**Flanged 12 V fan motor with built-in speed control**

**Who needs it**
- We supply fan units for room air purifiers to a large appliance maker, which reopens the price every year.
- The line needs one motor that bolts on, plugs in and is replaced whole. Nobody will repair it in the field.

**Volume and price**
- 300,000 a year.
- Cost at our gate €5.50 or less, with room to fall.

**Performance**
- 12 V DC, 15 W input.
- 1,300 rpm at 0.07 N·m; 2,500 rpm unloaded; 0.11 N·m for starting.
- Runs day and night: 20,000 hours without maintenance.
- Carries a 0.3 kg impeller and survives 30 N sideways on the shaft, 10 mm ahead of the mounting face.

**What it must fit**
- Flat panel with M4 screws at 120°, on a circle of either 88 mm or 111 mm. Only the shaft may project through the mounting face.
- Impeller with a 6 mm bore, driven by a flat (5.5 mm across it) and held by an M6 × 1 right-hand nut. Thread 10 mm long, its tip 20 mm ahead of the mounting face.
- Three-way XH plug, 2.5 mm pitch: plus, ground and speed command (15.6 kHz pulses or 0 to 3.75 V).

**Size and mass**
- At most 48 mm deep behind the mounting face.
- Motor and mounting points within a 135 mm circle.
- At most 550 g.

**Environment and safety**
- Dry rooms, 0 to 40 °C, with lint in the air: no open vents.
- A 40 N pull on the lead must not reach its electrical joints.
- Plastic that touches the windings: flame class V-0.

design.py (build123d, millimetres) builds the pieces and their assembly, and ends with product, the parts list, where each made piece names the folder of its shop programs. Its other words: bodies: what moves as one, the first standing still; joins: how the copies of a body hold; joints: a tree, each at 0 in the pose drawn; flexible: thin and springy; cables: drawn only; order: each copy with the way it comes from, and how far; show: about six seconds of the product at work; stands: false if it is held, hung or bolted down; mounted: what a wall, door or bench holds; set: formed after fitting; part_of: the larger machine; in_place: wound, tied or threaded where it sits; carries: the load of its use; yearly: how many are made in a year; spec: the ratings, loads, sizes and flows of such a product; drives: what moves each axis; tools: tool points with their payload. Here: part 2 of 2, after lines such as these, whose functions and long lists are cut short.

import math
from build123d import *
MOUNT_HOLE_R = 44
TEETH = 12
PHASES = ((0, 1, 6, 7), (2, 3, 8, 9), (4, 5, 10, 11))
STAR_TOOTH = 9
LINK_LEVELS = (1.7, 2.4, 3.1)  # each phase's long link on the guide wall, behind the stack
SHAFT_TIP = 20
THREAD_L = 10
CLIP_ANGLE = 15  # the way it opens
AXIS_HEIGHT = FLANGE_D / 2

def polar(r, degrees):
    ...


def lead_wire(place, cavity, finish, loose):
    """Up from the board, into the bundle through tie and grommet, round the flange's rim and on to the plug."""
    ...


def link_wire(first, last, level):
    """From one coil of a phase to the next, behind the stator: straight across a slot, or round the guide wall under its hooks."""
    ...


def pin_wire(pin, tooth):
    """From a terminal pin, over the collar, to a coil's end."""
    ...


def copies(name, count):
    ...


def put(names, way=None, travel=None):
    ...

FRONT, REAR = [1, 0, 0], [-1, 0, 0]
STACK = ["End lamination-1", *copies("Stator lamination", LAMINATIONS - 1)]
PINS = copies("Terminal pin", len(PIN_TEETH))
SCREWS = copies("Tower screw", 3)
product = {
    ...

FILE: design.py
    "joins": [
        ["Flange-1", "Cover-1", "stake"],  # three tabs, folded round the cover's rim
        ["Insulating film-1", "Flange-1", "glue"],
        ["Bearing outer ring-1", "Bearing tower-1", "press"],  # with retaining compound
        ["Bearing outer ring-1", "Flange-1", "glue"],  # the same compound fills the centre hole: steel on steel, so heat doesn't open it
        *[[name, "Bearing tower-1", "glue"] for name in SCREWS],  # thread locker
        *[[a, b, "press"] for a, b in zip(STACK[1:], STACK)],
        *[[sheet, "Bearing tower-1", "glue"] for sheet in STACK],
        *[["Front insulator-1", name, "overmould"] for name in PINS],
        ["Front insulator-1", "Driver board-1", "stake"],  # three posts, staked hot before the pins are soldered
        *[[name, "Driver board-1", "solder"] for name in PINS],
        ["Grommet-1", "Driver board-1", "press"],
        ["Rotor hub-1", "Rotor cup-1", "stake"],
        ["Shaft-1", "Rotor hub-1", "press"],  # with retaining compound
        ["Rotor magnet-1", "Rotor cup-1", "glue"],
    ],
    "joints": [{"name": "shaft", "type": "hinge", "on": "frame", "moves": "rotor", "at": [0, 0, AXIS_HEIGHT], "axis": [1, 0, 0]}],
    # 0.0447 N m/A and 1.07 ohm between phases: 1.7 A in the winding at the rated 1,300 rpm, 2.6 A at the driver's limit; 2,500 rpm without load.
    # It runs anticlockwise, seen from the shaft's end, so the load tightens a right-hand nut.
    "drives": [{"joint": "shaft", "by": ["Stator coil-1", "Rotor magnet-1"], "rated": 0.07, "peak": 0.11, "speed": 2500 * 6, "brake": False}],
    "tools": [{"on": "Shaft-1", "at": [SHAFT_TIP - THREAD_L, 0, AXIS_HEIGHT], "payload_kg": 0.3}],
    # Rails: 12 V, 1.25 A rated and 2.6 A peak, from the host through the red and black wires (AWG 22, 3 A plug) and the board's 3 A fuse;
    #        5 V, 25 mA, from the board's regulator for the controller and the Hall latches.
    # Motor: three MOSFET half bridges with freewheel diodes on the board, through the three phase pins and the enamelled wires to the coils; the fourth pin is the star point.
    # Protection: the shunt's comparator ends each pulse at 2.6 A; a thermistor beside each half bridge cuts the drive when it is hot.
    # Encoder: three Hall latches on the board's back, facing the magnet, on the controller's inputs by tracks.
    # Speed command: the blue wire, 15.6 kHz pulses or 0 to 3.75 V. There is no brake and no stop button: the host cuts the 12 V.
    "cables": [
        lead_wire(-1, 1, "#c8323c plastic", [((-2.9, 31.5, 9.9), (1, 1.1, 0.05)), ((12, 30.7, 9.4), (1, -0.3, 0)), ((26, 29, 9.7), (1, 0.15, -0.05))]),
        lead_wire(0, -1, "#2c2a6e plastic", [((-3, 35.5, 9.1), (1, 0.8, -0.5)), ((10, 34.3, 6.7), (1, -0.45, -0.05)), ((25, 28.7, 6.2), (1, -0.15, -0.1))]),
        lead_wire(1, 0, "black plastic", [((-0.5, 36.5, 10.4), (1, 0.3, -0.4)), ((10, 33.2, 8.4), (1, -0.4, -0.05)), ((25, 29.1, 8), (1, -0.05, -0.05))]),
        *[pin_wire(teeth[0], teeth[0]) for teeth in PHASES],
        *[link_wire(a, b, level) for teeth, level in zip(PHASES, LINK_LEVELS) for a, b in zip(teeth, teeth[1:])],
        *[pin_wire(STAR_TOOTH, teeth[-1]) for teeth in PHASES],
    ],
    "order": [
        {"group": "pinned insulator", "steps": [put(["Front insulator-1"]), put(PINS, FRONT, 10)]},  # the pins stand in the mould, and the insulator is moulded round them
        {"group": "stack", "steps": [put(STACK[:1]), *[put([sheet], REAR, 5) for sheet in STACK[1:]]]},  # in the stamping die, one sheet a stroke
        {"group": "stator", "steps": [
            put(["@stack"]),
            put(["@pinned insulator"], FRONT, 10),
            put(["Rear insulator-1"], REAR, 10),
            {"put": copies("Stator coil", TEETH), "in_place": "wound"},
            put(["Driver board-1"], FRONT, 10),
            put(["Grommet-1"], FRONT, 10),
            {"put": ["Cable tie-1"], "in_place": "tied"}]},
        {"group": "rotor", "steps": [
            put(["Rotor cup-1"]),
            put(["Rotor hub-1"], FRONT, 30),
            put(["Shaft-1"], FRONT, 30),
            put(["Rotor magnet-1"], FRONT, 60)]},
        {"group": "tower", "steps": [put(["Bearing tower-1"]), put(["Bearing outer ring-1", "Bearing inner ring-1"], FRONT, 15)]},
        put(["Flange-1"]),
        put(["Insulating film-1"], REAR, 10),
        put(["@tower"], REAR, 10),
        put(SCREWS, FRONT, 15),
        put(["@stator"], REAR, 30),
        put(["Wave washer-1"], REAR, 15),
        put(["Bearing outer ring-2", "Bearing inner ring-2"], REAR, 15),
        put(["@rotor"], REAR, 65),
        put(["Shim-1"], FRONT, 25),
        {"put": ["E-clip-1"], "path": [[0, *polar(-7, CLIP_ANGLE)], [25, 0, 0]]},
        put(["Cover-1"], REAR, 45),  # its slots go over the three standing tabs, which are then hemmed
        put(["Plug-1", *copies("Plug contact", 3)], [0, 0, 1], 20),  # plug, wires and grommet come as one lead, which is soldered to the board first
    ],
    "show": [{"move": {"shaft": 360}, "seconds": 2}, {"move": {"shaft": 2160}, "seconds": 4, "steady": True}],
    "carries": [{"on": ["Shaft-1"], "newtons": 3}],
    "stands": False,
    "mounted": ["Flange-1"],
    "part_of": "air purifier",
    "spec": {
        "grams": 430,
        "volts": 12, "watts": 15,
        "mates": [["Shaft-1", "M6"], ["Flange-1", f"PCD {2 * MOUNT_HOLE_R}"]],
        "loads": [{"joint": "shaft", "newton_metres": 0.11}, {"on": "Shaft-1", "newtons": 30, "way": [0, 0, -1], "at": [SHAFT_TIP - THREAD_L, 0, AXIS_HEIGHT]}],
    },
}
